Hi, we rent out small walking robots, humanoids and four-legged ones, to trade shows, schools and labs. They fall over, get kicked and come back dusty, and the joints are what we replace most. I'd like our own joint actuator: motor, reducer, drive electronics and angle sensing in one round unit. We need about 5,000 a year, at no more than €250 each for parts and assembly.

It has to give 31.7 N m peak, 34.4 when braking and 10 steady, and 3,105 degrees a second unloaded at 60 V, turning without end. The steady figure is with the unit clamped in our aluminium limb (about 0.03 m² of surface) in 35 °C air. It carries 5 kg on a 0.2 m lever, in any direction. When a robot falls, the joint must give way by being driven backwards; going limp without power is fine. Keep lost motion at the output under 20 arcminutes, and it must know its output angle at switch-on. Stay under 650 g and 70 mm long, link dowels included. Keep grit out of the gears; it never gets wet.

The robots stay as they are. The limb clamps a 65 mm barrel, with eight bayonet lugs at each end: front 61 mm over a 56.6 neck, rear 65 over 60.2 with a 1.5 groove. The clamp drawing has the angles, teeth and flat. The link takes six M4, 6 deep, on a 33 mm circle, three 5 mm dowels standing out 3 mm on 31.5, and a 22 x 1.5 recess. Supply is 24 to 75 V, 40 A at most, with RS-485, chained through two XT30 (2+2) sockets. The robot has the fuse, soft start and stop button, and absorbs braking energy. Our technicians must be able to change the electronics with one hex key and no soldering.

The designer's answer:

**1. What the loads ask for**

The worst torque is 34.4 N m in braking. The payload adds a tilting moment of 5 x 9.81 x 0.2 = 9.8 N m when the axis is upright and the lever level. Speed is 3,105 deg/s, or 517 rpm. The 65 mm barrel is fixed, so everything else shares its bore and the 70 mm of length.

**2. The winding goes against the barrel**

The limb is the only heat sink. An outer-rotor motor would hold its winding in the middle, behind an air gap. I take an inner rotor, with the stator shrunk into the barrel. A bought frameless set of 60 x 14 mm leaves a 2.5 mm wall.

- At 109 rpm a volt, 60 V gives 6,540 rpm.
- The reducer therefore needs about 12.6:1.
- Peak motor torque is 31.7 / 12.67 = 2.5 N m, or about 2.7 with 7 % gear loss. That takes some 36 A in the phase, under the winding's 40 A peak.
- 10 N m takes about 8 A rms, which heats the cold winding by 3 x 0.08 ohm x 8² = 15 W, or 21 W when hot.

**3. Two planetary stages in one ring**

A strain-wave reducer would be short, but it costs too much for €250 and resists being driven backwards in a fall. A single planetary stage in an 84-tooth ring would need a sun of 84 / 11.67 = 7 teeth, 3.5 mm across, and nothing could pass through it.

Two stages give (1 + 84/30) x (1 + 84/36) = 38/3, with three planets each, at module 0.5. Both run in the same ring, so one broach cuts the ring teeth of both. That is the main cost decision.

- Second stage: 34.4 / (3 x 0.015 x 2) = 382 N a mesh. The planets are 8 mm wide, and 7.2 mm of that meets the ring. Tooth bending is 382 / (7.2 x 0.5 x 0.34) = 312 MPa.
- First stage: 10.3 N m on its carrier gives 121 N a mesh. On 3 mm of width that is 40 N per mm, against 53 in the second stage.

Suns and planets are case-hardened 16MnCr5. The ring is 42CrMo4, bought tempered to about 30 HRC and broached last. Hardening it afterwards would distort a wall 1.9 mm thick behind the tooth roots, and cost another operation. The price is margin: I estimate 730 MPa on its flanks at 31.7 N m and 760 at 34.4, against about 750 for endless life.

**4. One bearing for the output**

Two ball bearings with their centres 10 mm apart would each see 9.8 / 0.010 = 980 N from tilting, and would use all the spare length. One crossed roller bearing, 40 x 51 x 5, does it in 5 mm, if its catalogue rating covers 2 x 9.8 / 0.045 = 436 N; to be checked. Its inner ring is clamped between flange and output carrier: the flange's hub is 0.1 mm shorter than the ring, so the screws grip the ring.

The rotor runs in two sealed 6800 bearings, preloaded by a wave washer. A small bearing on its nose centres the first carrier.

**5. Closing a barrel that has no room for screws**

At the seam each housing wall is 2 mm thick, and an M2 head is 3.8 mm wide. A screw thread would fit, but it would stop at no fixed angle. So the housings interlock with eight fingers, 5.4 mm long, and a 1 mm spring wire in a common groove keeps them from parting. One finger is 14 mm wide and the others 12.5, so the gear head fits one way only.

A disc spring inside, estimated at 1.9 kN, presses ring gear and bearing forwards and both housings against the wire. It takes up the length tolerances without shims. The bearing's outer ring starts to lift at about 1,900 N x 24 mm / 2 = 23 N m, against 9.8 from the payload.

The slots are 0.03 mm wider than the fingers, so under high torque the seam can shift by about 0.03 / 32 rad, or 3 arcminutes.

**6. Both angles read on one board**

A sensor at the flange would need wires past the gears. Instead, a tube fixed to the output runs through both suns and carries a magnet to within 1 mm of its chip on the rear board. That takes up the axis, so the rotor has a disc with two magnetic tracks, at radii of 13.04 and 9.44 mm. Its chip sits between them, at 11.24. The chip's row spacing must be confirmed on its data sheet before boards are ordered.

**7. Electronics that unplug**

The board is 55 mm across, at the very rear. Three phase pins and two thermistor pins stand on the stator and reach through the floor into sockets in the board. No internal wire flexes. Three silicone pads, squeezed from 1 to 0.8 mm, lead the transistors' heat into the floor. The ports are soldered to the board and come away with it.

**8. How the pieces are made at 5,000 a year**

- Housings: 6061, turned, milled and black anodised. Die castings would need the same seats and finger flanks machined, the flanks to ±0.015 mm.
- Flange, output carrier, rotor hub: 7075, turned and drilled, the last two also milled. The flange is anodised against the seal's wear; its M4 holes are blind, to keep grease in.
- Bearing plates and encoder tube: 6061, turned.
- Suns and planets: turned, hobbed, hardened, then ground in the bores and on the faces.
- Ring gear and first carrier: 42CrMo4, turned and broached; the collar is milled and the pin holes are reamed.
- First planet pins: 15,000 a year, so cold headed, hardened and ground.
- Rear cover: moulded PA6-GF30, with 2° of draft.
- Slide ring: turned PTFE, pressed onto the flange's neck by an O-ring. Centre insert: turned stainless steel. Lock wire: coiled spring steel. Pads: die-cut silicone. Drive board: FR4, with its parts soldered on.
- Bought: motor set, thermistor, bearings, needle cages, second planet pins, washers, springs, O-ring, dowels, screws, magnets, plug, sockets and ports.

**9. Order of assembly and service**

1. Shrink the stator into the motor housing at 120 °C; bond in the rear bearing plate on its dowel.
2. Lay in the wave washer, lower the rotor with its bearings, and fit the front plate.
3. Press on the first sun; bond the encoder disc on from behind.
4. Set on the first carrier with its planets, then the disc spring.
5. Build the gear head in the front housing: seal, bearing, flange, planets, carrier, ring gear.
6. Grease it, press it home with 2.5 kN until the fingers bottom, spring in the wire, and let go.
7. Bond in the encoder tube from the front.
8. Stick on the pads, plug in the board, fit two M2 screws, then the cover with three more. Calibrate.

All five rear screws take a 1.5 mm key. Opening the gear head needs a press.

**10. Check against the brief**

- Barrel 65 mm, bayonet diameters and groove, link pattern, ports: met. Angles, teeth and flat must be checked against the clamp drawing.
- Length: met, 60 mm over the dowels.
- Mass: 535 g specified; my sum of the pieces is about 562 g. Both are under 650; to be weighed.
- Peak 31.7 and braking 34.4 N m: to be tested. In braking the ring's flanks come out just over their limit for endless life. That stays open: the buyer must say how many such peaks come, and the life be worked out; the ring may need wider teeth.
- Steady 10 N m: to be tested. I expect the case 38 K over the air, so 73 °C.
- Safe to touch: missed. Metal that hot burns a pupil's hand in about a second, so joint and limb need a clip-on guard before release; the model doesn't have one yet. Its shape has to be worked out from the limb's outline, which the brief doesn't give: the openings must let air through but no finger, and the guard itself must stay cool enough to hold. The 10 N m must be tested with it on, and the buyer must agree to it, as it adds cost and some bulk to robots that were to stay as they are.
- Speed: 6,540 rpm / 12.67 is 3,098 deg/s, short of 3,105 even before friction: missed. The winding needs over 109.3 rpm a volt, or the drive must weaken its field; then to be tested.
- Payload: 9.8 N m against 23; to be tested with the spring's real force.
- Lost motion: 0.04 mm a mesh gives 9 + 3 arcminutes, needle play 3, the seam about 3. That is 18 of 20 at nominal sizes. Finger and slot flanks at their ±0.015 mm limits add 6, which makes 24: missed. Their band or the gears' backlash must be tightened, then tested.
- Endless turning and angle at switch-on: met by layout.
- Driven backwards: to be tested. There is no brake, so the joint goes limp. A fall's shock on the teeth has yet to be worked out.
- Supply and bus: to be tested. The board has little room for capacitors and relies on the robot's supply for braking energy.
- Grit: to be tested at the output seal. The gaps round the ports are open, so dust can reach the board and, through the floor's holes, the motor. They need a gasket, which isn't in the model yet.
- Board change: met, one key and no soldering; the screws need fresh thread locker, and the new board must then be calibrated.
- €250: not costed; quotes are needed. The shared ring, tempered steel, bought motor, single board and wire closure serve it.

design.py (build123d, millimetres) builds the pieces and their assembly, and ends with product, the parts list, where each made piece names the folder of its shop programs. Its other words: bodies: what moves as one, the first standing still; joins: how the copies of a body hold; joints: a tree, each at 0 in the pose drawn; flexible: thin and springy; couples: gears, screws, belts and cables; cables: drawn only; order: each copy with the way it comes from, and how far; show: about six seconds of the product at work; stands: false if it is held, hung or bolted down; mounted: what a wall, door or bench holds; part_of: the larger machine; in_place: wound, tied or threaded where it sits; yearly: how many are made in a year; spec: the ratings, loads, sizes and flows of such a product; drives: what moves each axis; tools: tool points with their payload; tolerances: datums, sizes and fits that matter, by piece. Part 1 of 2:

FILE: design.py
"""Robot joint actuator, 65 x 60: inner-rotor motor, two planetary stages (38:3), two absolute encoders and drive board.

Every piece is built about z. Names that end in _Z are places along the unit's axis, from the rear cover's face.

A turned profile is a list of corners (diameter, z) or (diameter, z, chamfer) about the piece's own origin."""
from math import acos, cos, degrees, dist, pi, radians, sin, sqrt, tan

from build123d import *


# ---- Body and fits
BODY_D, LENGTH, PIN_OUT = 65, 60, 3
FACE_Z = LENGTH - PIN_OUT
EDGE = 0.3  # lead-in chamfer
SLIP, PRESS, BOND = 0.02, 0.02, 0.04  # on the diameter
PIN_SLIP = 0.03  # where several pins enter at once
SUN_PRESS, INSERT_PRESS = 0.03, 0.04  # in or on turned faces
STATOR_SHRINK = 0.09  # 0.03 of it is left at 100 C
BEARING_GRIP = 0.008  # a ball bearing's ring that turns against its load is this tight
AIR = 0.3  # between pieces that pass each other

# ---- Bearings: bore, outside, width, inner ring's outside, outer ring's inside
OUTPUT_BEARING = (40, 51, 5, 44.8, 45.4)  # crossed rollers, CRBT405A
ROTOR_BEARING = (10, 19, 5, 12.9, 13.3)  # 6800 with rubber seals, front and rear
PILOT_BEARING = (8, 12, 3.5, 9.4, 9.8)  # MR128
TUBE_BEARING = (5, 8, 2.5, 6, 6.4)  # MR85 with rubber seals: it centres the encoder tube in the rotor, and keeps the grease from the board
JOURNAL_D, NOSE_JOURNAL_D = ROTOR_BEARING[0] + BEARING_GRIP, PILOT_BEARING[0] - BEARING_GRIP
TUBE_JOURNAL_D, TUBE_SEAT_D = TUBE_BEARING[0] - BEARING_GRIP, TUBE_BEARING[1] + SLIP
SUN1_BORE, PILOT_SEAT_D = JOURNAL_D - SUN_PRESS, PILOT_BEARING[1] + BOND
# Both rings of the output bearing are clamped endwise. As the aluminium warms, its hub (g5) grows tight and its seat (N6) lets go,
# so the rollers lose 0.006 of their play at 20 C and 0.013 at 80 C.
HUB_D, OUTPUT_SEAT_D = OUTPUT_BEARING[0] - 0.01, OUTPUT_BEARING[1] - PRESS
NIP = 0.1  # the hub is this much shorter than the inner ring, which is made up to 0.075 under its width

# ---- Gearing: (1 + 84/30) x (1 + 84/36) = 38/3, both stages in one ring
MODULE, PRESSURE_ANGLE, BACKLASH = 0.5, 20, 0.04
RING_TEETH, PLANETS = 84, 3
SUN1_TEETH, PLANET1_TEETH, PLANET1_W = 30, 27, 3
SUN2_TEETH, PLANET2_TEETH, PLANET2_W = 36, 24, 8
RATIO1, RATIO2 = 1 + RING_TEETH / SUN1_TEETH, 1 + RING_TEETH / SUN2_TEETH
ORBIT1, ORBIT2 = MODULE * (SUN1_TEETH + PLANET1_TEETH) / 2, MODULE * (SUN2_TEETH + PLANET2_TEETH) / 2
PLANET_PIN_D, NEEDLES1_D, NEEDLES2_D, NEEDLE_PLAY = 5, 7, 8, 0.01  # pins h5 and bores G6, as needle cages ask
PLANET1_BORE, PLANET2_BORE = NEEDLES1_D + NEEDLE_PLAY, NEEDLES2_D + NEEDLE_PLAY
PIN1_SEAT_D, PIN1_PRESS, PIN1_HEAD_D, PIN1_HEAD_H = 4, 0.03, 7.5, 0.7
PIN2_L, PIN2_SUNK, PIN2_PRESS = 13.8, 3, 0.03  # a needle roller, which is never longer than its name: it ends 0.3 inside the carrier
WASHER_T, END_PLAY, SUN_PLAY = 0.3, 0.1, 0.2
TOOTH_EDGE = 0.15

# ---- Output flange
FLANGE_D, FLANGE_RIM, FLANGE_T, FLANGE_NECK_D = 55, 0.8, 8, 43
RIM_ROOT, RIM_TAPER_D = 1.1, 51  # the rim thickens toward the neck
RECESS_D, RECESS_DEPTH, RECESS_R, CENTRE_D = 22, 1.5, 0.8, 9.5
BOLTS, BOLT_CIRCLE, BOLT_D, BOLT_START = 6, 33, 4, 30
BOLT_THREAD, BOLT_DEPTH, BOLT_CORE = 6, 7.2, 3.3  # blind, to keep the grease in
DOWELS, DOWEL_D, DOWEL_L, DOWEL_CIRCLE = 3, 5, 7, 31.5
POST_CIRCLE, POST_SCREW_D, POST_START = 32, 3, 60
INSERT_SUNK = 5
TUBE_HEAD_D, TUBE_HOLE_D, TUBE_MOUTH_D, TUBE_MOUTH_DEPTH = 6.5, 3, 4.6, 0.4
INSERT_PILOT, TUBE_HEAD_H, TUBE_HOLE_DEPTH, TUBE_BORE, TUBE_D, SHAFT_BORE = 0.6, 2.8, 9, 2.5, 5.4, 6
HUB_Z = FACE_Z - FLANGE_T
BEARING_Z = HUB_Z - NIP
BEARING_TOP_Z = BEARING_Z + OUTPUT_BEARING[2]

# ---- Carriers and suns
CARRIER2_H, POST_H = 11, PLANET2_W + 2 * WASHER_T + END_PLAY
CARRIER2_Z = BEARING_Z - CARRIER2_H
CARRIER2_D, CARRIER2_BORE, POST_BORE, POCKET_D, CLAMP_D, CLAMP_T = 40.4, 20, 21, 15, 43, 0.8
POST_SCREW_L, POST_SCREW_SEAT, POST_HOLE_D, POST_HEAD_D = 12, 5.5, 3.4, 6
POST_PIN_D, POST_PIN_L, POST_PIN_CIRCLE, POST_PIN_START = 3, 6, 26.6, 45  # these take the posts' share of the torque
CARRIER1_T, CARRIER1_D, CARRIER1_WINDOW_D = 3.5, 39, 6.5
CARRIER1_WINDOWS = [k * 120 / PLANETS for k in range(3 * PLANETS) if k % 3]
CARRIER1_Z = CARRIER2_Z - AIR - CARRIER1_T
PIN1_RACE = PLANET1_W + 2 * WASHER_T + END_PLAY
PIN1_L, PIN1_Z = PIN1_RACE + CARRIER1_T, CARRIER1_Z - PIN1_RACE
SUN2_L, SUN2_BORE, SUN_WASHER = HUB_Z - WASHER_T - SUN_PLAY - CARRIER1_Z, 11, (11, 17)
SPLINE_D, SPLINE_GRIP = 18.2, 0.01  # the second sun's teeth, cut down up to a shoulder; tight on each flank pair
SUN1_W, SUN1_HUB_D, SUN1_SEAT = PLANET1_W + 0.4, 13.5, 2.8
DRIVE_D, DRIVE_FLATS, DRIVE_HOLE = 9.6, 8.2, (9.7, 8.3)  # two flats drive the first sun, and enter before its seat grips; retaining compound fills their play
RING_LOBES, LOBE_D, LOBE_CIRCLE, LOBE_FILLET, LOBE_H, COLLAR_D, COLLAR_R = 8, 5, 49, 1.7, 2.5, 51.8, 0.4

# ---- Front housing
NOSE_D, NOSE_Z, NECK_D = 56, FACE_Z - FLANGE_RIM - AIR, 56.6
LUGS, LUG_D, LUG_ANGLE, LUG_Z, LUG_T, LUG_FILLET = 8, 61, 21, 48, 2.3, 1.1
SHOULDER_Z, NOTCH_DEPTH, NOTCH_ANGLE, FLAT_AT = 46, 1.2, 20, 45
FLAT_R = NECK_D / 2 + 0.05
SKIRT_BORE, SKIRT_Z = 61, 43
SEAL_CORD, SLIDE_RING_D, SEAL_BORE, SEAL_H, SEAL_LIP_D = 1, 45, 46.6, 1.2, 44  # the cord is squeezed 15 to 20%
NOSE_RECESS_Z = FACE_Z - RIM_ROOT - AIR

# ---- Seam
SEAM_Z, FINGER_L, FINGER_W, FINGER_R = 39.4, 5.4, 12.5, 1
FINGER_PLAY, FLANK_BAND = 0.03, 0.015  # the slots are this much wider, and each flank is held to plus or minus the band
KEY_FINGER_AT, KEY_FINGER_W = 270, 14  # one wider finger, so that the gear head fits one way only
FINGERS = {k * 360 / LUGS: FINGER_W for k in range(LUGS)} | {KEY_FINGER_AT: KEY_FINGER_W}
SKIRT_END_Z = SEAM_Z - FINGER_L / 2 + END_PLAY  # only the motor housing's fingers can bottom
WIRE_D, WIRE_GROOVE_W, WIRE_GAP = 1, 1.05, 2  # gap in degrees
WIRE_R = (BODY_D - WIRE_D) / 2
# A press bottoms the fingers, which lines the grooves up for the wire. Let go, the disc spring parts the housings until both bear on the wire.
BARREL_SEAM_Z = SEAM_Z - (WIRE_GROOVE_W - WIRE_D)
WIRE_Z = (SEAM_Z + BARREL_SEAM_Z) / 2
# The spring's 1.9 kN (0.2 more or less for each 0.1 of the stack) run through the front plate, the ring gear and the output bearing's outer ring.
# Under a tilting moment the outer ring starts to lift at 23 N m and the seam at 30; the payload gives 10.
SPRING_D, SPRING_BORE, SPRING_T, SPRING_H, SPRING_FREE, SPRING_LAND = 60.5, 48.5, 1.5, 1.8, 2.5, 0.4
COLLAR_Z = SKIRT_Z - AIR
SPRING_Z = COLLAR_Z - SPRING_H

# ---- Motor housing
EAR_Z, EAR_T, EAR_GROOVE, TEETH_Z, EAR_ROOT_D = 7.2, 1.6, 1.5, 11.5, 60.2  # a second bayonet, flush with the barrel
EAR_ANGLE, EAR_PITCH, EAR_FILLET, EAR_CORNER, BLOCK_AT, PORTS_AT = 23.5, 42.5, 1.05, 0.6, 90, 270
EARS = [*(BLOCK_AT + k * EAR_PITCH for k in range(-3, 4)), PORTS_AT]
REAR_Z, SPIGOT_D = 8, 58.4  # a recess, which centres the cover
FLOOR_T, FLOOR_BORE, LEDGE_BORE, REGISTER_D, REGISTER_DEPTH = 1.6, 30, 57.4, 42, 0.7  # the register centres the rear plate
BOSS_D, BOSS_H, SCREW_CIRCLE, SCREW_D, SCREW_HOLE_D = 4.6, REAR_Z - EAR_Z, 35, 2, 2.2
BOARD_SCREW_L, COVER_SCREW_L = 6, 8
BOARD_SCREWS, COVER_SCREWS, BRIDGES = (126, 270), (54, 198, 342), (18, 90, 162)  # each half bridge lies between two screws
LEAD_R, NTC_PINS_AT, LEAD_HOLE_D = 24.7, 175, 4.4
PEG_R, PEG_D, PEG_H, PEG_CORE_D, PEG_HOLE_D = 24, 2.7, 1.2, 1.4, 3  # clocks the cover
PLATE_PIN_D, PLATE_PIN_L, PLATE_PIN_AT = 2.5, 4, 248  # clocks the rear plate
LEG_SLOT_L, LEG_SLOT_W, LEG_SLOT_Y = 28.4, 6, -10.5  # keeps the floor 1.2 from the ports' live legs
KEY_D, KEY_TOP_R, KEY_PLAY = 8, 30.45, 0.1  # a round key on the stator, which finds its way before the seat grips
FLOOR_Z = REAR_Z + FLOOR_T
REGISTER_Z = FLOOR_Z - REGISTER_DEPTH

# ---- Motor, 18 slots and 20 poles, and its bearing plates
STATOR_D, STACK, STACK_Z, END_TURN, SLOTS, POLES, STATOR_AT = 60, 14, 12.6, 2.2, 18, 20, 10
COIL_WIRE_D, WINDING_OHMS = 0.9, 0.16  # 12 turns a coil; from phase to phase, cold
PHASE_COILS, NTC_AT = (10, 70, 130), 210  # where each phase starts, and the coil with the thermistor
COIL_END_Z, NTC_T, NTC_WIRE_D = STACK_Z - END_TURN, 0.4, 0.4
ROTOR_D, AIR_GAP, MAGNET_T, MAGNET_ANGLE, YOKE_BORE = 42, 0.35, 1.8, 15, 35
SLOT_D, SHOE_D, SHOE_ANGLE, POLE_W = 55.6, 44.6, 16, 3.6
PLATE_Z, PLATE_T, PLATE_BOSS_D, PLATE_LIP_D, PLATE_SLEEVE_BORE = 28.2, 1.2, 22.5, 16.5, 58.6
RIM_Z, PLATE_STEP = STACK_Z + STACK + END_TURN + 0.5, (39.6, 42)  # the plate steps forward over the coils
RING_Z, RING_D, RING_SPIGOT, RING_FLOAT = 30.5, 47, 1.2, 0.2
REAR_PLATE_T, REAR_LIP_D, REAR_LIP_Z = 3.3, 15.8, 10.5
WAVE_Z, WAVE_H, WAVE_T, WAVE_RING = 11.3, 0.8, 0.2, (15.6, 18.6)
REAR_BEARING_Z = WAVE_Z + WAVE_H
FRONT_BEARING_Z = PLATE_Z - ROTOR_BEARING[2]
DISC_Z, DISC_T, WINDOWS, WINDOW_D, WINDOW_CIRCLE = 17.8, 4, 6, 8, 24
SUN1_L = CARRIER1_Z - 0.2 - PLATE_Z
DRIVE_Z = PLATE_Z + SUN1_SEAT - 0.2

# ---- Encoders
# The rotor's is a nonius disc with two tracks of fine poles, whose field doesn't reach the axis. Its sensor (iC-MU) reads the difference from pole to pole,
# to which the output's magnet adds 0.04 mT of about 50: 0.002 degrees. That magnet gives its own sensor, on the axis, 78 mT.
CODE_D, CODE_T, CODE_HUB_D, CODE_GAP, SENSOR_H = 29, 1.6, 12.4, 0.4, 0.9
# The iC-MU has two rows of Hall elements, one on each side of its package's middle. The outer row reads the master track;
# the inner row reads the nonius track, which has one pole pair less and shorter poles.
MASTER_PAIRS, MASTER_POLE_L, HALL_ROWS_APART = 32, 1.28, 3.6
MASTER_TRACK_R = round(MASTER_PAIRS * MASTER_POLE_L / pi, 2)
NONIUS_TRACK_R = MASTER_TRACK_R - HALL_ROWS_APART
CODE_SENSOR_R = (MASTER_TRACK_R + NONIUS_TRACK_R) / 2  # the package's middle lies between the tracks, so that each row is under its own
CODE_Z = EAR_Z + SENSOR_H + CODE_GAP
DISC_MAGNET, MAGNET_Z = (3, 2.5), EAR_Z + SENSOR_H + 1

# ---- Board, plugs and rear cover
BOARD_D, BOARD_T, BOARD_FLAT = 55, 1.6, 21.3
BOARD_Z = EAR_Z
PLUG_W, PLUG_T, PLUG_ENDS, PLUG_COLLAR_D = 4, 0.5, (12, 181), 3.8  # the stator's plug
PHASE_SOCKET, NTC_SOCKET, NTC_PITCH, SOCKET_PLAY = (2, 2.6, 4), (0.5, 1, 3), 2, 0.1  # pin, outside, length
PORT_W, PORT_L, PORT_H, PORT_X, PORT_Y, LEG_L = 13.3, 9, 5.2, 9.8, -23, 2.1  # Amass XT30PW (2+2)
PORT_LEGS = [(-4, 13.1, 2.6, 1.6), (1, 13.1, 2.6, 1.6), (4.8, 13.1, 3.6, 0.6), (4.8, 11.1, 1.6, 0.6)]  # x, y, height, diameter: plus, minus, A, B
ANCHOR_X, ANCHOR_Y, ANCHOR_D, ANCHOR_TAB = 7.2, 3.1, 0.8, 1.2  # two soldered anchors take the plug's pull
PAD_L, PAD_W, PAD_T, PAD_R, PAD_CORNER = 15, 6.5, 1, 19, 1  # squeezed 20%, which takes 15 to 30 N
COVER_EAR_T, BLOCK_H, BLOCK_NOTCH = 1, 1.3, 4.5
COVER_WALL, COVER_FACE_D, COVER_BORE, COVER_PLAY, DRAFT = 1.2, 51.8, 56.2, 0.3, 2
SPIGOT_GAP, SPIGOT_GAP_AT = 7, 34  # lets the ports' outer corners pass
WELL_D, WELL_BOSS_D, WELL_HOLE_D, WELL_FLOOR, WELL_ROOM_D = 4.4, 6.4, 2.4, 1.6, 8  # no part of the board stands in the room

# ---- Pose
POSE = Plane(origin=(0, LENGTH / 2, BODY_D / 2), x_dir=(0, 0, -1), z_dir=(0, -1, 0))
OUTPUT_ANGLE = 74
CARRIER1_ANGLE = OUTPUT_ANGLE * RATIO2 + 180 / SUN2_TEETH
ROTOR_ANGLE = CARRIER1_ANGLE * RATIO1

BASE = (Align.CENTER, Align.CENTER, Align.MIN)
HANG = (Align.CENTER, Align.CENTER, Align.MAX)


def polar(r, angle):
    return r * cos(radians(angle)), r * sin(radians(angle))


def chamfered(profile):
    """The profile as (radius, z) points, each chamfer as two."""
    corners, points = [(c[0] / 2, c[1]) for c in profile], []
    for k, here in enumerate(corners):
        if len(profile[k]) == 2:
            points.append(here)
            continue
        for other in (corners[k - 1], corners[(k + 1) % len(corners)]):
            share = profile[k][2] / dist(here, other)
            points.append(tuple(a + (b - a) * share for a, b in zip(here, other)))
    return points


def section(profile):
    """Half section of a turned piece, ready to revolve about z."""
    with BuildSketch(Plane.XZ) as half:
        with BuildLine():
            Polyline(chamfered(profile), close=True)
        make_face()
    return half.sketch


def ring(bore, outside, width, edge=0.1):
    return [(bore, 0, edge), (outside, 0, edge), (outside, width, edge), (bore, width, edge)]


def sector(inner_d, outer_d, angle):
    """Part of a ring, centred on +x."""
    with BuildSketch() as part_ring:
        with BuildLine():
            inner, outer = (CenterArc((0, 0), d / 2, -angle / 2, angle) for d in (inner_d, outer_d))
            Line(inner @ 0, outer @ 0)
            Line(inner @ 1, outer @ 1)
        make_face()
    return part_ring.sketch


def at_diameter(shapes, d):
    return [v for v in shapes if abs(sqrt(v.X ** 2 + v.Y ** 2) - d / 2) < 0.001]


def lugged(root_d, tip_d, angle, places, root_r, tip_r):
    """A disc with lugs round it."""
    lug = sector(root_d - 2, tip_d, angle)
    with BuildSketch() as disc:
        Circle(root_d / 2)
        with Locations([Rot(0, 0, a) for a in places]):
            add(lug)
        fillet([v for v in at_diameter(disc.vertices(), root_d) if abs(v.Y) > 0.001], root_r)
        fillet(at_diameter(disc.vertices(), tip_d), tip_r)
    return disc.sketch


def double_d(d, across):
    with BuildSketch() as outline:
        Circle(d / 2)
        Rectangle(2 * d, across, mode=Mode.INTERSECT)
    return outline.sketch


def tip_d(teeth):
    return MODULE * (teeth + 2)


def tooth_points(teeth, thicker, addendum, steps=2):
    """Each tooth's two flanks, counter-clockwise from foot to foot; the first tooth lies on +x."""
    pitch = MODULE * teeth / 2
    base, foot, tip = pitch * cos(radians(PRESSURE_ANGLE)), pitch - 1.05 * MODULE, pitch + addendum * MODULE

    def involute(r):
        roll = acos(min(base / r, 1))
        return tan(roll) - roll

    start = max(base, foot)
    radii = [foot] * (foot < base) + [start + (tip - start) * k / steps for k in range(steps + 1)]
    flank = [(r, degrees((pi * MODULE / 2 + thicker) / (2 * pitch) + involute(pitch) - involute(r))) for r in radii]
    return [([polar(r, k * 360 / teeth - a) for r, a in flank], [polar(r, k * 360 / teeth + a) for r, a in flank[::-1]]) for k in range(teeth)]


def gear(teeth, thicker=-BACKLASH / 2, addendum=1, dedendum=1.25):
    """Outline of an involute spur gear with round roots."""
    flanks = tooth_points(teeth, thicker, addendum)
    with BuildSketch() as outline:
        with BuildLine():
            for k, (up, down) in enumerate(flanks):
                if len(up) > 3:
                    Line(up[:2])
                    Line(down[-2:])
                ThreePointArc(up[-3:])
                RadiusArc(up[-1], down[0], -dist(up[-1], (0, 0)))
                ThreePointArc(down[:3])
                ThreePointArc(down[-1], polar(MODULE * (teeth / 2 - dedendum), (k + 0.5) * 360 / teeth), flanks[(k + 1) % teeth][0][0])
        make_face()
    return outline.sketch


def cut_teeth(blank, teeth):
    """A turned blank with its teeth."""
    with BuildPart() as wheel:
        revolve(section(blank))
        with BuildSketch() as gaps:
            Circle(tip_d(teeth))
            add(gear(teeth, addendum=1.1), mode=Mode.SUBTRACT)
        extrude(gaps.sketch, max(c[1] for c in blank), mode=Mode.SUBTRACT)
    return wheel.part


def finger(width):
    with BuildPart() as one:
        with BuildSketch(Plane.YZ.offset(SKIRT_BORE / 2 - 2)) as flank:
            Rectangle(width, FINGER_L)
            with Locations((0, -FINGER_L / 2)):
                Rectangle(width + 4 * FINGER_R, 1, align=(Align.CENTER, Align.MAX))
            fillet([v for v in flank.vertices() if abs(v.X) < width / 2 + 0.1], FINGER_R)
        extrude(amount=(BODY_D - SKIRT_BORE) / 2 + 3)
    return one.part


def fingers(wider=0):
    """The motor housing's fingers, about the seam's middle plane; wider, they are the front housing's slots."""
    with BuildPart() as comb:
        for angle, width in FINGERS.items():
            add(finger(width + wider), rotation=(0, 0, angle))
    return comb.part


def lobed(larger=0):
    """The ring gear's collar, which gives its torque to the front housing"""
    with BuildSketch() as collar:
        Circle((COLLAR_D + larger) / 2)
        with PolarLocations(LOBE_CIRCLE / 2, RING_LOBES, 180 / RING_LOBES):
            Circle((LOBE_D + larger) / 2)
        fillet([v for v in collar.vertices() if abs(v.Y) > 0.001 and v in at_diameter(collar.vertices(), COLLAR_D + larger)], LOBE_FILLET - larger / 2)
    return collar.sketch


# ---- Output. The flange's origin is the middle of its face.
FLANGE = [(CENTRE_D, -RECESS_DEPTH, 0.5), (RECESS_D, -RECESS_DEPTH), (RECESS_D, 0, 0.4), (FLANGE_D, 0, EDGE), (FLANGE_D, -FLANGE_RIM),
          (RIM_TAPER_D, -FLANGE_RIM), (FLANGE_NECK_D, -RIM_ROOT), (FLANGE_NECK_D, BEARING_TOP_Z - FACE_Z, EDGE), (HUB_D, BEARING_TOP_Z - FACE_Z),
          (HUB_D, -FLANGE_T, EDGE), (CENTRE_D, -FLANGE_T, EDGE)]


def make_output_flange():
    with BuildPart() as flange:
        revolve(section(FLANGE))
        corner = flange.edges().filter_by(GeomType.CIRCLE).filter_by_position(Axis.Z, -RECESS_DEPTH - 0.01, -RECESS_DEPTH + 0.01)
        fillet(corner.sort_by(SortBy.RADIUS)[-1], RECESS_R)
        with PolarLocations(BOLT_CIRCLE / 2, BOLTS, BOLT_START):  # M4, for the driven link
            Cylinder(BOLT_D / 2, BOLT_THREAD, align=HANG, mode=Mode.SUBTRACT)
            Cylinder(BOLT_CORE / 2, BOLT_DEPTH, align=HANG, mode=Mode.SUBTRACT)
            Cone(BOLT_D / 2, BOLT_D / 2 + 0.1, 0.1, align=HANG, mode=Mode.SUBTRACT)
        with PolarLocations(POST_CIRCLE / 2, PLANETS, POST_START):  # M3, for the carrier
            CounterSinkHole(POST_SCREW_D / 2, POST_SCREW_D / 2 + 0.1, counter_sink_angle=90)
        with PolarLocations(DOWEL_CIRCLE / 2, DOWELS):
            CounterSinkHole((DOWEL_D - PRESS) / 2, DOWEL_D / 2 + 0.2, DOWEL_L - PIN_OUT, counter_sink_angle=90)
        with Locations(Pos(0, 0, -FLANGE_T) * Rot(180, 0, 0)):  # seats of the planet pins and of the posts' dowels
            with PolarLocations(ORBIT2, PLANETS):
                CounterSinkHole((PLANET_PIN_D - PIN2_PRESS) / 2, PLANET_PIN_D / 2 + EDGE, PIN2_SUNK, counter_sink_angle=90)
            with PolarLocations(POST_PIN_CIRCLE / 2, PLANETS, -POST_PIN_START):
                CounterSinkHole((POST_PIN_D - PRESS) / 2, POST_PIN_D / 2 + 0.2, POST_PIN_L / 2, counter_sink_angle=90)
    return flange.part


# The insert's origin is its collar, which stops on the flange's back.
INSERT_TOP = FLANGE_T - INSERT_SUNK
INSERT = [(TUBE_D + 0.2, -INSERT_PILOT), (SUN_WASHER[0] - 0.1, -INSERT_PILOT, 0.2), (SUN_WASHER[0] - 0.1, 0), (CENTRE_D + INSERT_PRESS, 0),
          (CENTRE_D + INSERT_PRESS, INSERT_TOP, EDGE), (TUBE_HEAD_D, INSERT_TOP, 0.1), (TUBE_HEAD_D, INSERT_TOP - TUBE_HEAD_H), (TUBE_D + 0.2, INSERT_TOP - TUBE_HEAD_H)]


def make_centre_insert():
    with BuildPart() as insert:
        revolve(section(INSERT))
    return insert.part


# The tube carries the output's magnet through both suns to the board, and runs in a bearing in the rotor; its origin is its rear end.
TUBE_L, TUBE_JOURNAL_L = FACE_Z - INSERT_SUNK - MAGNET_Z, DISC_Z + TUBE_BEARING[2] + AIR - MAGNET_Z
TUBE = [(DISC_MAGNET[0] + 0.1, 0), (TUBE_JOURNAL_D, 0, 0.5), (TUBE_JOURNAL_D, TUBE_JOURNAL_L), (TUBE_D, TUBE_JOURNAL_L), (TUBE_D, TUBE_L - TUBE_HEAD_H),
        (TUBE_HEAD_D - BOND, TUBE_L - TUBE_HEAD_H), (TUBE_HEAD_D - BOND, TUBE_L, 0.2), (TUBE_MOUTH_D, TUBE_L), (TUBE_MOUTH_D, TUBE_L - TUBE_MOUTH_DEPTH),
        (TUBE_HOLE_D, TUBE_L - TUBE_MOUTH_DEPTH), (TUBE_HOLE_D, TUBE_L - TUBE_HOLE_DEPTH), (TUBE_BORE, TUBE_L - TUBE_HOLE_DEPTH),
        (TUBE_BORE, DISC_MAGNET[1]), (DISC_MAGNET[0] + 0.1, DISC_MAGNET[1])]


def make_encoder_tube():
    with BuildPart() as tube:
        revolve(section(TUBE))
    return tube.part


# The screws draw the posts' rims onto the bearing's inner ring, and clamp it on the flange's shoulder
CARRIER2 = [(CARRIER2_BORE, 0, EDGE), (CARRIER2_D, 0, EDGE), (CARRIER2_D, CARRIER2_H - CLAMP_T), (CLAMP_D, CARRIER2_H - CLAMP_T),
            (CLAMP_D, CARRIER2_H), (POST_BORE, CARRIER2_H), (POST_BORE, CARRIER2_H - POST_H), (CARRIER2_BORE, CARRIER2_H - POST_H)]


def make_output_carrier():
    with BuildPart() as carrier:
        revolve(section(CARRIER2))
        with Locations((0, 0, CARRIER2_H - POST_H)):
            with PolarLocations(ORBIT2, PLANETS):
                Cylinder(POCKET_D / 2, POST_H, align=BASE, mode=Mode.SUBTRACT)
                CounterSinkHole((PLANET_PIN_D + PIN_SLIP) / 2, PLANET_PIN_D / 2 + EDGE, counter_sink_angle=90)
        with PolarLocations(POST_CIRCLE / 2, PLANETS, POST_START):
            Cylinder(POST_HOLE_D / 2, CARRIER2_H, align=BASE, mode=Mode.SUBTRACT)
            Cylinder(POST_HEAD_D / 2, POST_SCREW_SEAT, align=BASE, mode=Mode.SUBTRACT)
        with Locations((0, 0, CARRIER2_H)):
            with PolarLocations(POST_PIN_CIRCLE / 2, PLANETS, POST_PIN_START):
                CounterSinkHole((POST_PIN_D + PIN_SLIP) / 2, POST_PIN_D / 2 + 0.2, POST_PIN_L / 2 + 0.5, counter_sink_angle=90)
    return carrier.part


# The O-ring closes this ring on the flange's neck. It is drawn as turned, with its play
SLIDE_RING_BORE, SLIDE_RING_H = FLANGE_NECK_D + 0.1, SEAL_H - END_PLAY
SLIDE_RING = [(SLIDE_RING_BORE, 0), (SLIDE_RING_D, 0, 0.15), (SLIDE_RING_D, SLIDE_RING_H), (SLIDE_RING_BORE, SLIDE_RING_H)]


def make_seal_slide_ring():
    with BuildPart() as slide:
        revolve(section(SLIDE_RING))
    return slide.part


# ---- Gears, each from its rear face
def planet_blank(teeth, bore, width):
    return [(bore, 0, 0.2), (tip_d(teeth), 0, TOOTH_EDGE), (tip_d(teeth), width, TOOTH_EDGE), (bore, width, 0.2)]


PLANET1 = planet_blank(PLANET1_TEETH, PLANET1_BORE, PLANET1_W)
PLANET2 = planet_blank(PLANET2_TEETH, PLANET2_BORE, PLANET2_W)
SUN1 = [(SUN1_BORE, 0, EDGE), (SUN1_HUB_D, 0, EDGE), (SUN1_HUB_D, SUN1_L - SUN1_W), (tip_d(SUN1_TEETH), SUN1_L - SUN1_W, TOOTH_EDGE),
        (tip_d(SUN1_TEETH), SUN1_L, TOOTH_EDGE), (DRIVE_FLATS - 0.2, SUN1_L, EDGE), (DRIVE_FLATS - 0.2, SUN1_SEAT, 0.4), (SUN1_BORE, SUN1_SEAT)]
SUN2 = [(PILOT_SEAT_D, 0, EDGE), (SPLINE_D, 0, EDGE), (SPLINE_D, CARRIER1_T), (tip_d(SUN2_TEETH), CARRIER1_T), (tip_d(SUN2_TEETH), SUN2_L, TOOTH_EDGE),
        (SUN2_BORE, SUN2_L, EDGE), (SUN2_BORE, PILOT_BEARING[2]), (PILOT_SEAT_D, PILOT_BEARING[2])]


def make_first_planet():
    return cut_teeth(PLANET1, PLANET1_TEETH)


def make_second_planet():
    return cut_teeth(PLANET2, PLANET2_TEETH)


def make_first_sun():
    with BuildPart() as sun:
        add(cut_teeth(SUN1, SUN1_TEETH))
        extrude(double_d(*DRIVE_HOLE), SUN1_L, mode=Mode.SUBTRACT)
    return sun.part


def make_second_sun():
    return cut_teeth(SUN2, SUN2_TEETH)


RING_SEAT_D, RING_L, COLLAR_AT, COLLAR_H = OUTPUT_SEAT_D - BOND, BEARING_Z - RING_Z, COLLAR_Z - RING_Z, SKIRT_Z + LOBE_H - COLLAR_Z
RING_FORM = dict(teeth=RING_TEETH, thicker=BACKLASH / 2, addendum=1.25)
RING_BORE = MODULE * (RING_TEETH - 2)
RING_RELIEF = RING_L - CLAMP_T - AIR  # room for the carrier's clamping rim
RING = [(RING_BORE, 0, EDGE), (RING_D, 0, EDGE), (RING_D, COLLAR_AT), (RING_SEAT_D, COLLAR_AT), (RING_SEAT_D, RING_L, EDGE), (SEAL_BORE, RING_L),
        (SEAL_BORE, RING_RELIEF), (RING_BORE, RING_RELIEF, EDGE)]


def make_ring_gear():
    """Cut from steel that comes tempered to 30 HRC and never quenched, so its teeth stay as round as they were broached.

    Their flanks see 400 MPa at the rated torque and 730 at the peak, and bear about 750 for good. Nitriding is left out
    """
    with BuildPart() as wheel:
        revolve(section(RING))
        step = wheel.edges().filter_by(GeomType.CIRCLE).filter_by_position(Axis.Z, COLLAR_AT - 0.01, COLLAR_AT + 0.01)
        fillet(step.sort_by(SortBy.RADIUS)[0], COLLAR_R)
        with BuildSketch(Plane.XY.offset(COLLAR_AT)):
            add(lobed(-BOND))
            Circle(RING_D / 2, mode=Mode.SUBTRACT)
        extrude(amount=COLLAR_H)
        extrude(gear(**RING_FORM), RING_L, mode=Mode.SUBTRACT)
    return wheel.part


# The carrier is pressed onto the tips and flanks of the second sun's spline, up to its shoulder.
SPLINE_FORM = dict(teeth=SUN2_TEETH, thicker=-BACKLASH / 2 - SPLINE_GRIP, addendum=((SPLINE_D - PRESS) / MODULE - SUN2_TEETH) / 2)
CARRIER1 = ring(MODULE * (SUN2_TEETH - 2), CARRIER1_D, CARRIER1_T, 0.2)


def make_first_carrier():
    with BuildPart() as carrier:
        revolve(section(CARRIER1))
        extrude(gear(**SPLINE_FORM), CARRIER1_T, mode=Mode.SUBTRACT)
        with Locations((0, 0, CARRIER1_T)):
            with PolarLocations(ORBIT1, PLANETS):
                CounterSinkHole(PIN1_SEAT_D / 2, PIN1_SEAT_D / 2 + 0.2, counter_sink_angle=90)
            with Locations([polar(ORBIT1, a) for a in CARRIER1_WINDOWS]):
                Hole(CARRIER1_WINDOW_D / 2)
    return carrier.part


# The origin is the underside of the head, which holds the planet on. The foot is pressed in up to the raceway's shoulder, which sets the end play.
PIN1_FOOT_D = PIN1_SEAT_D + PIN1_PRESS
PIN1 = [(0, -PIN1_HEAD_H), (PIN1_HEAD_D, -PIN1_HEAD_H, 0.2), (PIN1_HEAD_D, 0), (PLANET_PIN_D, 0), (PLANET_PIN_D, PIN1_RACE, 0.1), (PIN1_FOOT_D, PIN1_RACE),
        (PIN1_FOOT_D, PIN1_L, EDGE), (0, PIN1_L)]


def make_first_planet_pin():
    with BuildPart() as pin:
        revolve(section(PIN1))
    return pin.part


# ---- Front housing; its origin is the middle of the finger seam.
def above_seam(profile):
    return [(d, z - SEAM_Z, *edge) for d, z, *edge in profile]


SKIRT = above_seam([(0, SKIRT_END_Z), (BODY_D, SKIRT_END_Z), (BODY_D, SHOULDER_Z, 0.15), (NECK_D, SHOULDER_Z), (NECK_D, LUG_Z), (0, LUG_Z)])
NOSE = above_seam([(0, LUG_Z + LUG_T), (NOSE_D, LUG_Z + LUG_T), (NOSE_D, NOSE_Z, EDGE), (0, NOSE_Z)])
FRONT_BORE = above_seam([
    (0, SKIRT_END_Z), (SKIRT_BORE + 2 * EDGE, SKIRT_END_Z), (SKIRT_BORE, SKIRT_END_Z + EDGE), (SKIRT_BORE, SKIRT_Z), (OUTPUT_SEAT_D, SKIRT_Z, EDGE),
    (OUTPUT_SEAT_D, BEARING_TOP_Z), (SEAL_BORE, BEARING_TOP_Z, EDGE), (SEAL_BORE, BEARING_TOP_Z + SEAL_H), (SEAL_LIP_D, BEARING_TOP_Z + SEAL_H), (SEAL_LIP_D, NOSE_RECESS_Z),
    (RIM_TAPER_D, NOSE_RECESS_Z), (RIM_TAPER_D + 2 * AIR, NOSE_Z), (0, NOSE_Z)])
WIRE_GROOVE = [(BODY_D - 2 * WIRE_D, -WIRE_GROOVE_W / 2), (BODY_D + 1, -WIRE_GROOVE_W / 2), (BODY_D + 1, WIRE_GROOVE_W / 2), (BODY_D - 2 * WIRE_D, WIRE_GROOVE_W / 2)]
LUG_START = 180 / LUGS


def bayonet_outline():
    return lugged(NECK_D, LUG_D, LUG_ANGLE, [LUG_START + k * 360 / LUGS for k in range(LUGS)], LUG_FILLET, 0.3)


def notch_outline():
    """One notch in the shoulder, for a tooth of the clamp."""
    with BuildSketch() as notch:
        add(sector(LUG_D, BODY_D + 4, NOTCH_ANGLE))
        fillet(at_diameter(notch.vertices(), LUG_D), LUG_FILLET)  # the cutter's radius
    return notch.sketch


def make_front_housing():
    with BuildPart() as housing:
        revolve(section(SKIRT))
        with BuildSketch(Plane.XY.offset(LUG_Z - SEAM_Z)):
            add(bayonet_outline())
        extrude(amount=LUG_T)
        revolve(section(NOSE))
        revolve(section(FRONT_BORE), mode=Mode.SUBTRACT)
        with BuildSketch(Plane.XY.offset(SHOULDER_Z - NOTCH_DEPTH - SEAM_Z)):
            with PolarLocations(0, LUGS, LUG_START):
                add(notch_outline())
        extrude(amount=NOTCH_DEPTH, mode=Mode.SUBTRACT)
        with BuildSketch(Plane.XY.offset(SHOULDER_Z - NOTCH_DEPTH - SEAM_Z)):  # the flat that clocks the unit in its clamp
            with PolarLocations(FLAT_R, 1, FLAT_AT):
                Rectangle(BODY_D, BODY_D, align=(Align.MIN, Align.CENTER))
        extrude(amount=NOSE_Z - SHOULDER_Z, mode=Mode.SUBTRACT)
        with BuildSketch(Plane.XY.offset(SKIRT_Z - SEAM_Z)):
            add(lobed())
        extrude(amount=LOBE_H + 0.1, mode=Mode.SUBTRACT)
        add(fingers(FINGER_PLAY), mode=Mode.SUBTRACT)
        revolve(section(WIRE_GROOVE), mode=Mode.SUBTRACT)
    return housing.part


# ---- Motor housing; its origin is the middle of its floor's back.
def above_rear(profile):
    return [(d, z - REAR_Z, *edge) for d, z, *edge in profile]


EAR_GROOVE_Z = EAR_Z + EAR_T, EAR_Z + EAR_T + EAR_GROOVE
STATOR_SEAT_D = STATOR_D - STATOR_SHRINK
MOTOR_HOUSING = above_rear([
    (FLOOR_BORE, REAR_Z), (SPIGOT_D, REAR_Z), (SPIGOT_D, EAR_Z), (BODY_D, EAR_Z, 0.1), (BODY_D, EAR_GROOVE_Z[0]), (EAR_ROOT_D, EAR_GROOVE_Z[0]),
    (EAR_ROOT_D, EAR_GROOVE_Z[1]), (BODY_D, EAR_GROOVE_Z[1]), (BODY_D, BARREL_SEAM_Z + FINGER_L / 2), (SKIRT_BORE, BARREL_SEAM_Z + FINGER_L / 2, EDGE),
    (SKIRT_BORE, RIM_Z), (STATOR_SEAT_D + EDGE, RIM_Z), (STATOR_SEAT_D, RIM_Z - 2 * EDGE), (STATOR_SEAT_D, STACK_Z),
    (LEDGE_BORE, STACK_Z), (LEDGE_BORE, FLOOR_Z), (REGISTER_D, FLOOR_Z, 0.1), (REGISTER_D, REGISTER_Z), (FLOOR_BORE, REGISTER_Z)])
SCREWS = [polar(SCREW_CIRCLE / 2, a) for a in BOARD_SCREWS + COVER_SCREWS]
LEADS = [polar(LEAD_R, a) for a in (*BRIDGES, NTC_PINS_AT)]
PEG, PLATE_PIN = polar(PEG_R, PORTS_AT), polar(SCREW_CIRCLE / 2, PLATE_PIN_AT)
ANCHORS = [(port * PORT_X + side * ANCHOR_X, PORT_Y + ANCHOR_Y) for port in (-1, 1) for side in (-1, 1)]
KEY_R = KEY_TOP_R - KEY_D / 2


def ear_outline():
    return lugged(EAR_ROOT_D, BODY_D, EAR_ANGLE, EARS, EAR_FILLET, EAR_CORNER)


def make_motor_housing():
    with BuildPart() as seam:
        Cylinder(BODY_D, FINGER_L)
        add(fingers(), mode=Mode.SUBTRACT)
        revolve(section(WIRE_GROOVE))
    with BuildPart() as housing:
        revolve(section(MOTOR_HOUSING))
        with BuildSketch(Plane.XY.offset(EAR_Z - REAR_Z)):
            Circle(BODY_D)
            add(ear_outline(), mode=Mode.SUBTRACT)
        extrude(amount=TEETH_Z - EAR_Z, mode=Mode.SUBTRACT)
        with Locations((0, 0, BARREL_SEAM_Z - REAR_Z)):
            add(seam.part, mode=Mode.SUBTRACT)
        with Locations(SCREWS):
            Cylinder(BOSS_D / 2, BOSS_H, align=HANG)
            Hole(SCREW_HOLE_D / 2)
        for places, d in ((LEADS, LEAD_HOLE_D), (ANCHORS, SCREW_HOLE_D), (PEG, PEG_HOLE_D), (PLATE_PIN, PLATE_PIN_D + PIN_SLIP)):
            with Locations(places):
                Cylinder(d / 2, FLOOR_T, align=BASE, mode=Mode.SUBTRACT)
        with BuildSketch():
            with Locations((0, LEG_SLOT_Y)):
                SlotCenterToCenter(LEG_SLOT_L, LEG_SLOT_W)
        extrude(amount=FLOOR_T, mode=Mode.SUBTRACT)
        with Locations((*polar(KEY_R, PORTS_AT), STACK_Z - REAR_Z)):
            Cylinder(KEY_D / 2, RIM_Z - STACK_Z, align=BASE, mode=Mode.SUBTRACT)
    return housing.part


def make_lock_wire():
    """Lies in the groove that runs through the fingers of both housings, so that they can't part."""
    with BuildPart() as wire:
        with BuildSketch(Plane.XZ):
            with Locations((WIRE_R, 0)):
                Circle(WIRE_D / 2)
        revolve(revolution_arc=360 - WIRE_GAP)
    return wire.part


# ---- Front plate, from its bearing's shoulder; rear plate, from the face it rests on; rotor's hub, from its rear end
# The front plate's sleeve carries the disc spring, and backs the fingers of both housings.
ROTOR_SEAT_D, HUB_SHOULDER_D, REAR_BEARING_TOP_Z = ROTOR_BEARING[1] + SLIP, ROTOR_BEARING[3] - 0.4, REAR_BEARING_Z + ROTOR_BEARING[2]
FRONT_PLATE = [(d, z - PLATE_Z, *edge) for d, z, *edge in [
    (ROTOR_SEAT_D, FRONT_BEARING_Z, EDGE), (PLATE_BOSS_D, FRONT_BEARING_Z, EDGE), (PLATE_BOSS_D, PLATE_Z), (PLATE_STEP[1], PLATE_Z, EDGE),
    (PLATE_STEP[1], RIM_Z), (SKIRT_BORE - SLIP, RIM_Z, 0.2), (SKIRT_BORE - SLIP, SPRING_Z, 0.1), (PLATE_SLEEVE_BORE, SPRING_Z), (PLATE_SLEEVE_BORE, RING_Z + RING_SPIGOT),
    (RING_D + SLIP, RING_Z + RING_SPIGOT, EDGE), (RING_D + SLIP, RING_Z - RING_FLOAT), (PLATE_STEP[0], RING_Z - RING_FLOAT), (PLATE_STEP[0], PLATE_Z + PLATE_T),
    (PLATE_LIP_D, PLATE_Z + PLATE_T), (PLATE_LIP_D, PLATE_Z), (ROTOR_SEAT_D, PLATE_Z)]]
REAR_PLATE_H = REAR_BEARING_TOP_Z - REGISTER_Z
REAR_PLATE = [(FLOOR_BORE, 0), (REGISTER_D - SLIP, 0, 0.2), (REGISTER_D - SLIP, REAR_PLATE_T, EDGE), (PLATE_BOSS_D, REAR_PLATE_T), (PLATE_BOSS_D, REAR_PLATE_H, EDGE),
              (ROTOR_SEAT_D, REAR_PLATE_H, EDGE), (ROTOR_SEAT_D, WAVE_Z - REGISTER_Z), (REAR_LIP_D, WAVE_Z - REGISTER_Z), (REAR_LIP_D, REAR_LIP_Z - REGISTER_Z),
              (FLOOR_BORE, REAR_LIP_Z - REGISTER_Z)]
ROTOR_HUB = [(d, z - CODE_Z, *edge) for d, z, *edge in [
    (TUBE_BEARING[1] + 0.1, CODE_Z, 0.2), (JOURNAL_D, CODE_Z, EDGE), (JOURNAL_D, REAR_BEARING_TOP_Z), (HUB_SHOULDER_D, REAR_BEARING_TOP_Z), (HUB_SHOULDER_D, DISC_Z),
    (YOKE_BORE - BOND, DISC_Z, EDGE), (YOKE_BORE - BOND, DISC_Z + DISC_T, 0.2), (HUB_SHOULDER_D, DISC_Z + DISC_T), (HUB_SHOULDER_D, FRONT_BEARING_Z), (JOURNAL_D, FRONT_BEARING_Z),
    (JOURNAL_D, DRIVE_Z - EDGE), (DRIVE_D, DRIVE_Z), (DRIVE_D, CARRIER1_Z, 0.2), (NOSE_JOURNAL_D, CARRIER1_Z),
    (NOSE_JOURNAL_D, CARRIER1_Z + PILOT_BEARING[2] + EDGE, EDGE), (SHAFT_BORE, CARRIER1_Z + PILOT_BEARING[2] + EDGE),
    (SHAFT_BORE, DISC_Z + TUBE_BEARING[2], 0.5), (TUBE_SEAT_D, DISC_Z + TUBE_BEARING[2]), (TUBE_SEAT_D, DISC_Z), (TUBE_BEARING[1] + 0.1, DISC_Z - EDGE)]]


def make_front_bearing_plate():
    with BuildPart() as plate:
        revolve(section(FRONT_PLATE))
    return plate.part


def make_rear_bearing_plate():
    with BuildPart() as plate:
        revolve(section(REAR_PLATE))
        with Locations(SCREWS):
            Hole(SCREW_D / 2)  # M2
        with Locations(PLATE_PIN):
            Hole((PLATE_PIN_D - PRESS) / 2)
    return plate.part


def make_rotor_hub():
    with BuildPart() as hub:
        revolve(section(ROTOR_HUB))
        with PolarLocations(WINDOW_CIRCLE / 2, WINDOWS):
            Hole(WINDOW_D / 2)
        with BuildSketch(Plane.XY.offset(DRIVE_Z - CODE_Z)):
            Circle(DRIVE_D)
            Rectangle(2 * DRIVE_D, DRIVE_FLATS, mode=Mode.SUBTRACT)
        extrude(amount=CARRIER1_Z - DRIVE_Z, mode=Mode.SUBTRACT)
    return hub.part


# ---- Rear cover
COVER_RIM_Z = EAR_Z - COVER_EAR_T
SHELF_Z = REAR_Z - 0.2  # the end of the spigot
WELL_Z = BOARD_Z - BOARD_T

def cover_dome(inset, top):
    """The cover's cone, which stays behind the barrel's outline, cut back where the ports look out."""
    slope = (EAR_ROOT_D - COVER_FACE_D) / 2 / COVER_RIM_Z
    low, high = (COVER_FACE_D / 2 + slope * z - inset * sqrt(1 + slope ** 2) for z in (inset, top))
    with BuildPart() as dome:
        with Locations((0, 0, inset)):
            Cone(low, high, top - inset, align=BASE)
        with BuildSketch(Plane.YZ):
            Polygon((PORT_Y + inset, 0), (PORT_Y + inset - top * tan(radians(DRAFT)), top), (-BODY_D, top), (-BODY_D, 0), align=None)
        extrude(amount=BODY_D, both=True, mode=Mode.SUBTRACT)
        fillet(dome.faces().sort_by(Axis.Z)[0].edges(), 1.8 - inset)
    return dome.part


def cover_openings():
    """The two port bays, the three screw wells and the peg's core."""
    with BuildPart() as openings:
        with BuildSketch():
            with Locations([(x, PORT_Y + PORT_L / 2 - 0.1) for x in (-PORT_X, PORT_X)]):
                RectangleRounded(PORT_W + 4 * COVER_PLAY, PORT_L + 4 * COVER_PLAY, 0.4)
        extrude(amount=SHELF_Z, taper=DRAFT)
        with Locations(SCREWS[len(BOARD_SCREWS):]):
            Cone(WELL_D / 2 + 0.15, WELL_D / 2, WELL_Z - WELL_FLOOR, align=BASE)
            Cylinder(WELL_HOLE_D / 2, WELL_Z, align=BASE)
        with Locations((*PEG, COVER_RIM_Z)):
            Cone(PEG_CORE_D / 2, PEG_CORE_D / 2 - 0.1, SHELF_Z - COVER_RIM_Z, align=BASE)
    return openings.part


def cover_room():
    """What the cover leaves free for the board and its parts."""
    with BuildPart() as room:
        add(cover_dome(COVER_WALL, SHELF_Z))
        Cone(COVER_BORE / 2 - SHELF_Z * tan(radians(DRAFT)), COVER_BORE / 2, SHELF_Z, align=BASE, mode=Mode.INTERSECT)
        with Locations(SCREWS[len(BOARD_SCREWS):]):
            Cone(WELL_BOSS_D / 2 + 0.2, WELL_BOSS_D / 2, WELL_Z, align=BASE, mode=Mode.SUBTRACT)
        fillet([edge for wire in room.faces().sort_by(Axis.Z)[0].inner_wires() for edge in wire.edges()], COVER_WALL / 3)
    return room.part


def cover_body():
    spigot = SPIGOT_D - COVER_PLAY
    with BuildPart() as body:
        add(cover_dome(0, COVER_RIM_Z))
        with BuildSketch(Plane.XY.offset(COVER_RIM_Z)):
            add(ear_outline())
        extrude(amount=COVER_EAR_T)
        revolve(section([(0, EAR_Z), (spigot, EAR_Z), (spigot, SHELF_Z, 0.2), (0, SHELF_Z)]))
        with Locations([Pos(*polar(spigot / 2, a), EAR_Z) * Rot(0, 0, a) for a in (PORTS_AT - SPIGOT_GAP_AT, PORTS_AT + SPIGOT_GAP_AT)]):
            Box(SPIGOT_GAP, SPIGOT_GAP, SHELF_Z, align=BASE, mode=Mode.SUBTRACT)
        with Locations((*PEG, SHELF_Z)):
            Cone(PEG_D / 2, PEG_D / 2 - 0.15, PEG_H, align=BASE)
        with BuildSketch(Plane.XY.offset(COVER_RIM_Z)):  # the notched block on one ear
            add(sector(EAR_ROOT_D + 2 * EAR_FILLET, BODY_D + 1, EAR_ANGLE + 2), rotation=BLOCK_AT)
            add(ear_outline(), mode=Mode.INTERSECT)
            Rectangle(BLOCK_NOTCH, 2 * BODY_D, mode=Mode.SUBTRACT)
        extrude(amount=-BLOCK_H)
    return body.part


def make_rear_cover():
    with BuildPart() as cover:
        add(cover_body())
        add(cover_room(), mode=Mode.SUBTRACT)
        add(cover_openings(), mode=Mode.SUBTRACT)
    return cover.part


# ---- Board and pads. The board lies with its parts toward the cover, so its x is the unit's -x
NTC_PINS = [(x + side * polar(NTC_PITCH / 2, NTC_PINS_AT + 90)[0], y + side * polar(NTC_PITCH / 2, NTC_PINS_AT + 90)[1]) for x, y in LEADS[-1:] for side in (-1, 1)]
PHASE_HOLE_D, NTC_HOLE_D, LEG_PLAY = PHASE_SOCKET[1] + SOCKET_PLAY, NTC_SOCKET[1] + SOCKET_PLAY, 0.2


def on_board(points):
    return [(-x, y) for x, y in points]


def make_drive_board():
    with BuildPart() as board:
        with BuildSketch():
            Circle(BOARD_D / 2)
            with Locations((0, -BOARD_FLAT)):
                Rectangle(BOARD_D, BOARD_D, align=(Align.CENTER, Align.MAX), mode=Mode.SUBTRACT)
        extrude(amount=BOARD_T)
        for points, d in ((SCREWS, SCREW_HOLE_D), (LEADS[:-1], PHASE_HOLE_D), (NTC_PINS, NTC_HOLE_D), (ANCHORS, ANCHOR_D + LEG_PLAY)):
            with Locations(on_board(points)):
                Hole(d / 2)
        for x, y, _, d in PORT_LEGS:
            with Locations([(side * PORT_X + x, PORT_Y + y) for side in (-1, 1)]):
                Hole((d + LEG_PLAY) / 2)
    return board.part


def make_thermal_pad():
    """Leads one half bridge's heat into the floor."""
    with BuildPart() as pad:
        with BuildSketch():
            RectangleRounded(PAD_W, PAD_L, PAD_CORNER)
        extrude(amount=PAD_T)
    return pad.part


# ---- Bought parts
def make_ring(bore, outside, width, edge=0.15):
    with BuildPart() as part:
        revolve(section(ring(bore, outside, width, edge)))
    return part.part


def make_washer(bore, outside, thickness=WASHER_T):
    with BuildPart() as washer:
        Cylinder(outside / 2, thickness, align=BASE)
        Hole(bore / 2)
    return washer.part


def make_inner_ring(bearing):
    bore, _, width, land, _ = bearing
    return make_ring(bore, land, width)


def make_outer_ring(bearing):
    """With its rolling elements and shields as one solid, which lies below its faces"""
    _, outside, width, _, inside = bearing
    land, sunk = outside - (outside - inside) * 0.45, 0.3
    with BuildPart() as outer:
        revolve(section([(inside, sunk), (land, sunk), (land, 0), (outside, 0, 0.15), (outside, width, 0.15), (land, width), (land, width - sunk), (inside, width - sunk)]))
    return outer.part


def make_needles(bore, outside, width):
    """Needle rollers in their cage; they lie against the planet's bore, which leaves all the play at the pin."""
    needle = (outside - bore) / 2
    with BuildPart() as needles:
        revolve(section(ring(bore + 0.4 * needle, outside - 0.4 * needle, width)))
        with Locations((0, 0, 0.4)):
            with PolarLocations((bore + outside) / 4 + NEEDLE_PLAY / 2, int(pi * (bore + outside) / 2 / (needle * 1.3))):
                Cylinder(needle / 2, width - 0.8, align=BASE)
    return needles.part


def make_dowel(d, length, lower_edge, upper_edge):
    with BuildPart() as pin:
        revolve(section([(0, 0), (d, 0, lower_edge), (d, length, upper_edge), (0, length)]))
    return pin.part


def make_cap_screw(d, length, head_d, key):
    with BuildPart() as screw:
        revolve(section([(0, -length), (d, -length, 0.1 * d), (d, 0), (head_d, 0), (head_d, d, 0.1 * d), (0, d)]))
        with BuildSketch(Plane.XY.offset(d)):
            RegularPolygon(key / 2, 6, major_radius=False)
        extrude(amount=-0.55 * d, mode=Mode.SUBTRACT)
    return screw.part


def make_o_ring():
    with BuildPart() as o_ring:
        Torus((SLIDE_RING_D + SEAL_CORD) / 2, SEAL_CORD / 2)
    return o_ring.part


def make_wave_washer():
    """Three waves, 1.2 high when free."""
    rise = (WAVE_H + 0.1 - WAVE_T) / 2
    rims = [Edge.make_spline([(*polar(d / 2, a), rise * (1 + cos(radians(3 * a)))) for a in range(0, 360, 10)], periodic=True) for d in WAVE_RING]
    with BuildPart() as washer:
        add(Solid.extrude(Face.make_surface_from_curves(*rims), (0, 0, WAVE_T)))
    return washer.part


def make_disc_spring():
    """As it sits, pressed down from its free height."""
    with BuildPart() as spring:
        revolve(section([(SPRING_BORE, SPRING_H - SPRING_T), (SPRING_D - 2 * SPRING_LAND, 0), (SPRING_D, 0), (SPRING_D, SPRING_T),
                         (SPRING_BORE + 2 * SPRING_LAND, SPRING_H), (SPRING_BORE, SPRING_H)]))
    return spring.part


def make_code_disc():
    """The magnetic face is at the origin; the hub stops on the rear bearing's inner ring."""
    bore, length = JOURNAL_D + BOND, REAR_BEARING_Z - CODE_Z
    with BuildPart() as disc:
        revolve(section([(bore, 0), (CODE_D, 0), (CODE_D, CODE_T, 0.2), (CODE_HUB_D, CODE_T), (CODE_HUB_D, length), (bore, length, EDGE)]))
    return disc.part


def make_disc_magnet():
    with BuildPart() as magnet:
        Cylinder(DISC_MAGNET[0] / 2, DISC_MAGNET[1], align=BASE)
        chamfer(magnet.edges().filter_by(GeomType.CIRCLE), 0.15)
    return magnet.part


def make_stator_core():
    shoe = sector(ROTOR_D + 2 * AIR_GAP, SHOE_D, SHOE_ANGLE)
    with BuildPart() as core:
        revolve(section([(SLOT_D, 0), (STATOR_D, 0, 0.2), (STATOR_D, STACK, 0.2), (SLOT_D, STACK)]))
        with BuildSketch():
            with PolarLocations(0, SLOTS):
                add(shoe)
            with PolarLocations((SHOE_D + SLOT_D) / 4, SLOTS):
                Rectangle((SLOT_D - SHOE_D) / 2 + 0.8, POLE_W)
        extrude(amount=STACK)
        with BuildSketch():
            with Locations(polar(KEY_R, PORTS_AT - STATOR_AT)):
                Circle((KEY_D - KEY_PLAY) / 2)
            Circle(STATOR_D / 2 - 1, mode=Mode.SUBTRACT)
        extrude(amount=STACK)
    return core.part


def make_stator_coil():
    """One concentrated coil, round the pole on +x; it widens with the slot."""
    with BuildPart() as coil:
        for x in (SHOE_D / 2 + 0.1, SLOT_D / 2 - 0.6):
            with BuildSketch(Plane.YZ.offset(x)):
                RectangleRounded(2 * x * tan(pi / SLOTS) - 0.4, STACK + 2 * END_TURN, END_TURN)
        loft()
        Box(STATOR_D, POLE_W, STACK, mode=Mode.SUBTRACT)
    return coil.part


def make_rotor_yoke():
    outside, stop = ROTOR_D - 2 * MAGNET_T, DISC_Z + DISC_T - STACK_Z
    with BuildPart() as yoke:
        revolve(section([(YOKE_BORE, 0, EDGE), (outside, 0), (outside, STACK), (YOKE_BORE, STACK), (YOKE_BORE, stop + 1), (YOKE_BORE - 1.2, stop + 1),
                         (YOKE_BORE - 1.2, stop), (YOKE_BORE, stop)]))
    return yoke.part


def make_rotor_magnet():
    with BuildPart() as magnet:
        extrude(sector(ROTOR_D - 2 * MAGNET_T, ROTOR_D, MAGNET_ANGLE), STACK)
    return magnet.part


def make_thermistor():
    with BuildPart() as chip:
        Box(3, 2.4, NTC_T, align=HANG)
    return chip.part


def make_motor_plug():
    """A moulded arc on the coils' ends, with collars through the floor and five pins for the board's sockets. The phase pins lead."""
    collar, (start, end) = COIL_END_Z - BOARD_Z - 0.4, PLUG_ENDS
    with BuildPart() as plug:
        with BuildSketch():
            add(sector(2 * LEAD_R - PLUG_W, 2 * LEAD_R + PLUG_W, end - start), rotation=(start + end) / 2)
        extrude(amount=-PLUG_T)
        with Locations(LEADS):
            Cone(PLUG_COLLAR_D / 2 - EDGE, PLUG_COLLAR_D / 2, collar, align=HANG)
        for places, (d, _, length) in ((LEADS[:-1], PHASE_SOCKET), (NTC_PINS, NTC_SOCKET)):
            with Locations([(x, y, BOARD_Z - length + 0.2 - COIL_END_Z) for x, y in places]):
                add(make_dowel(d, length + 1, d / 4, d / 4))
    return plug.part


def make_socket(pin, outside, length):
    """A pin receptacle that is open at both ends; its spring fingers aren't drawn."""
    with BuildPart() as socket:
        revolve(section([(pin, 0, (outside - pin) / 3), (outside, 0), (outside, length), (pin, length)]))
    return socket.part
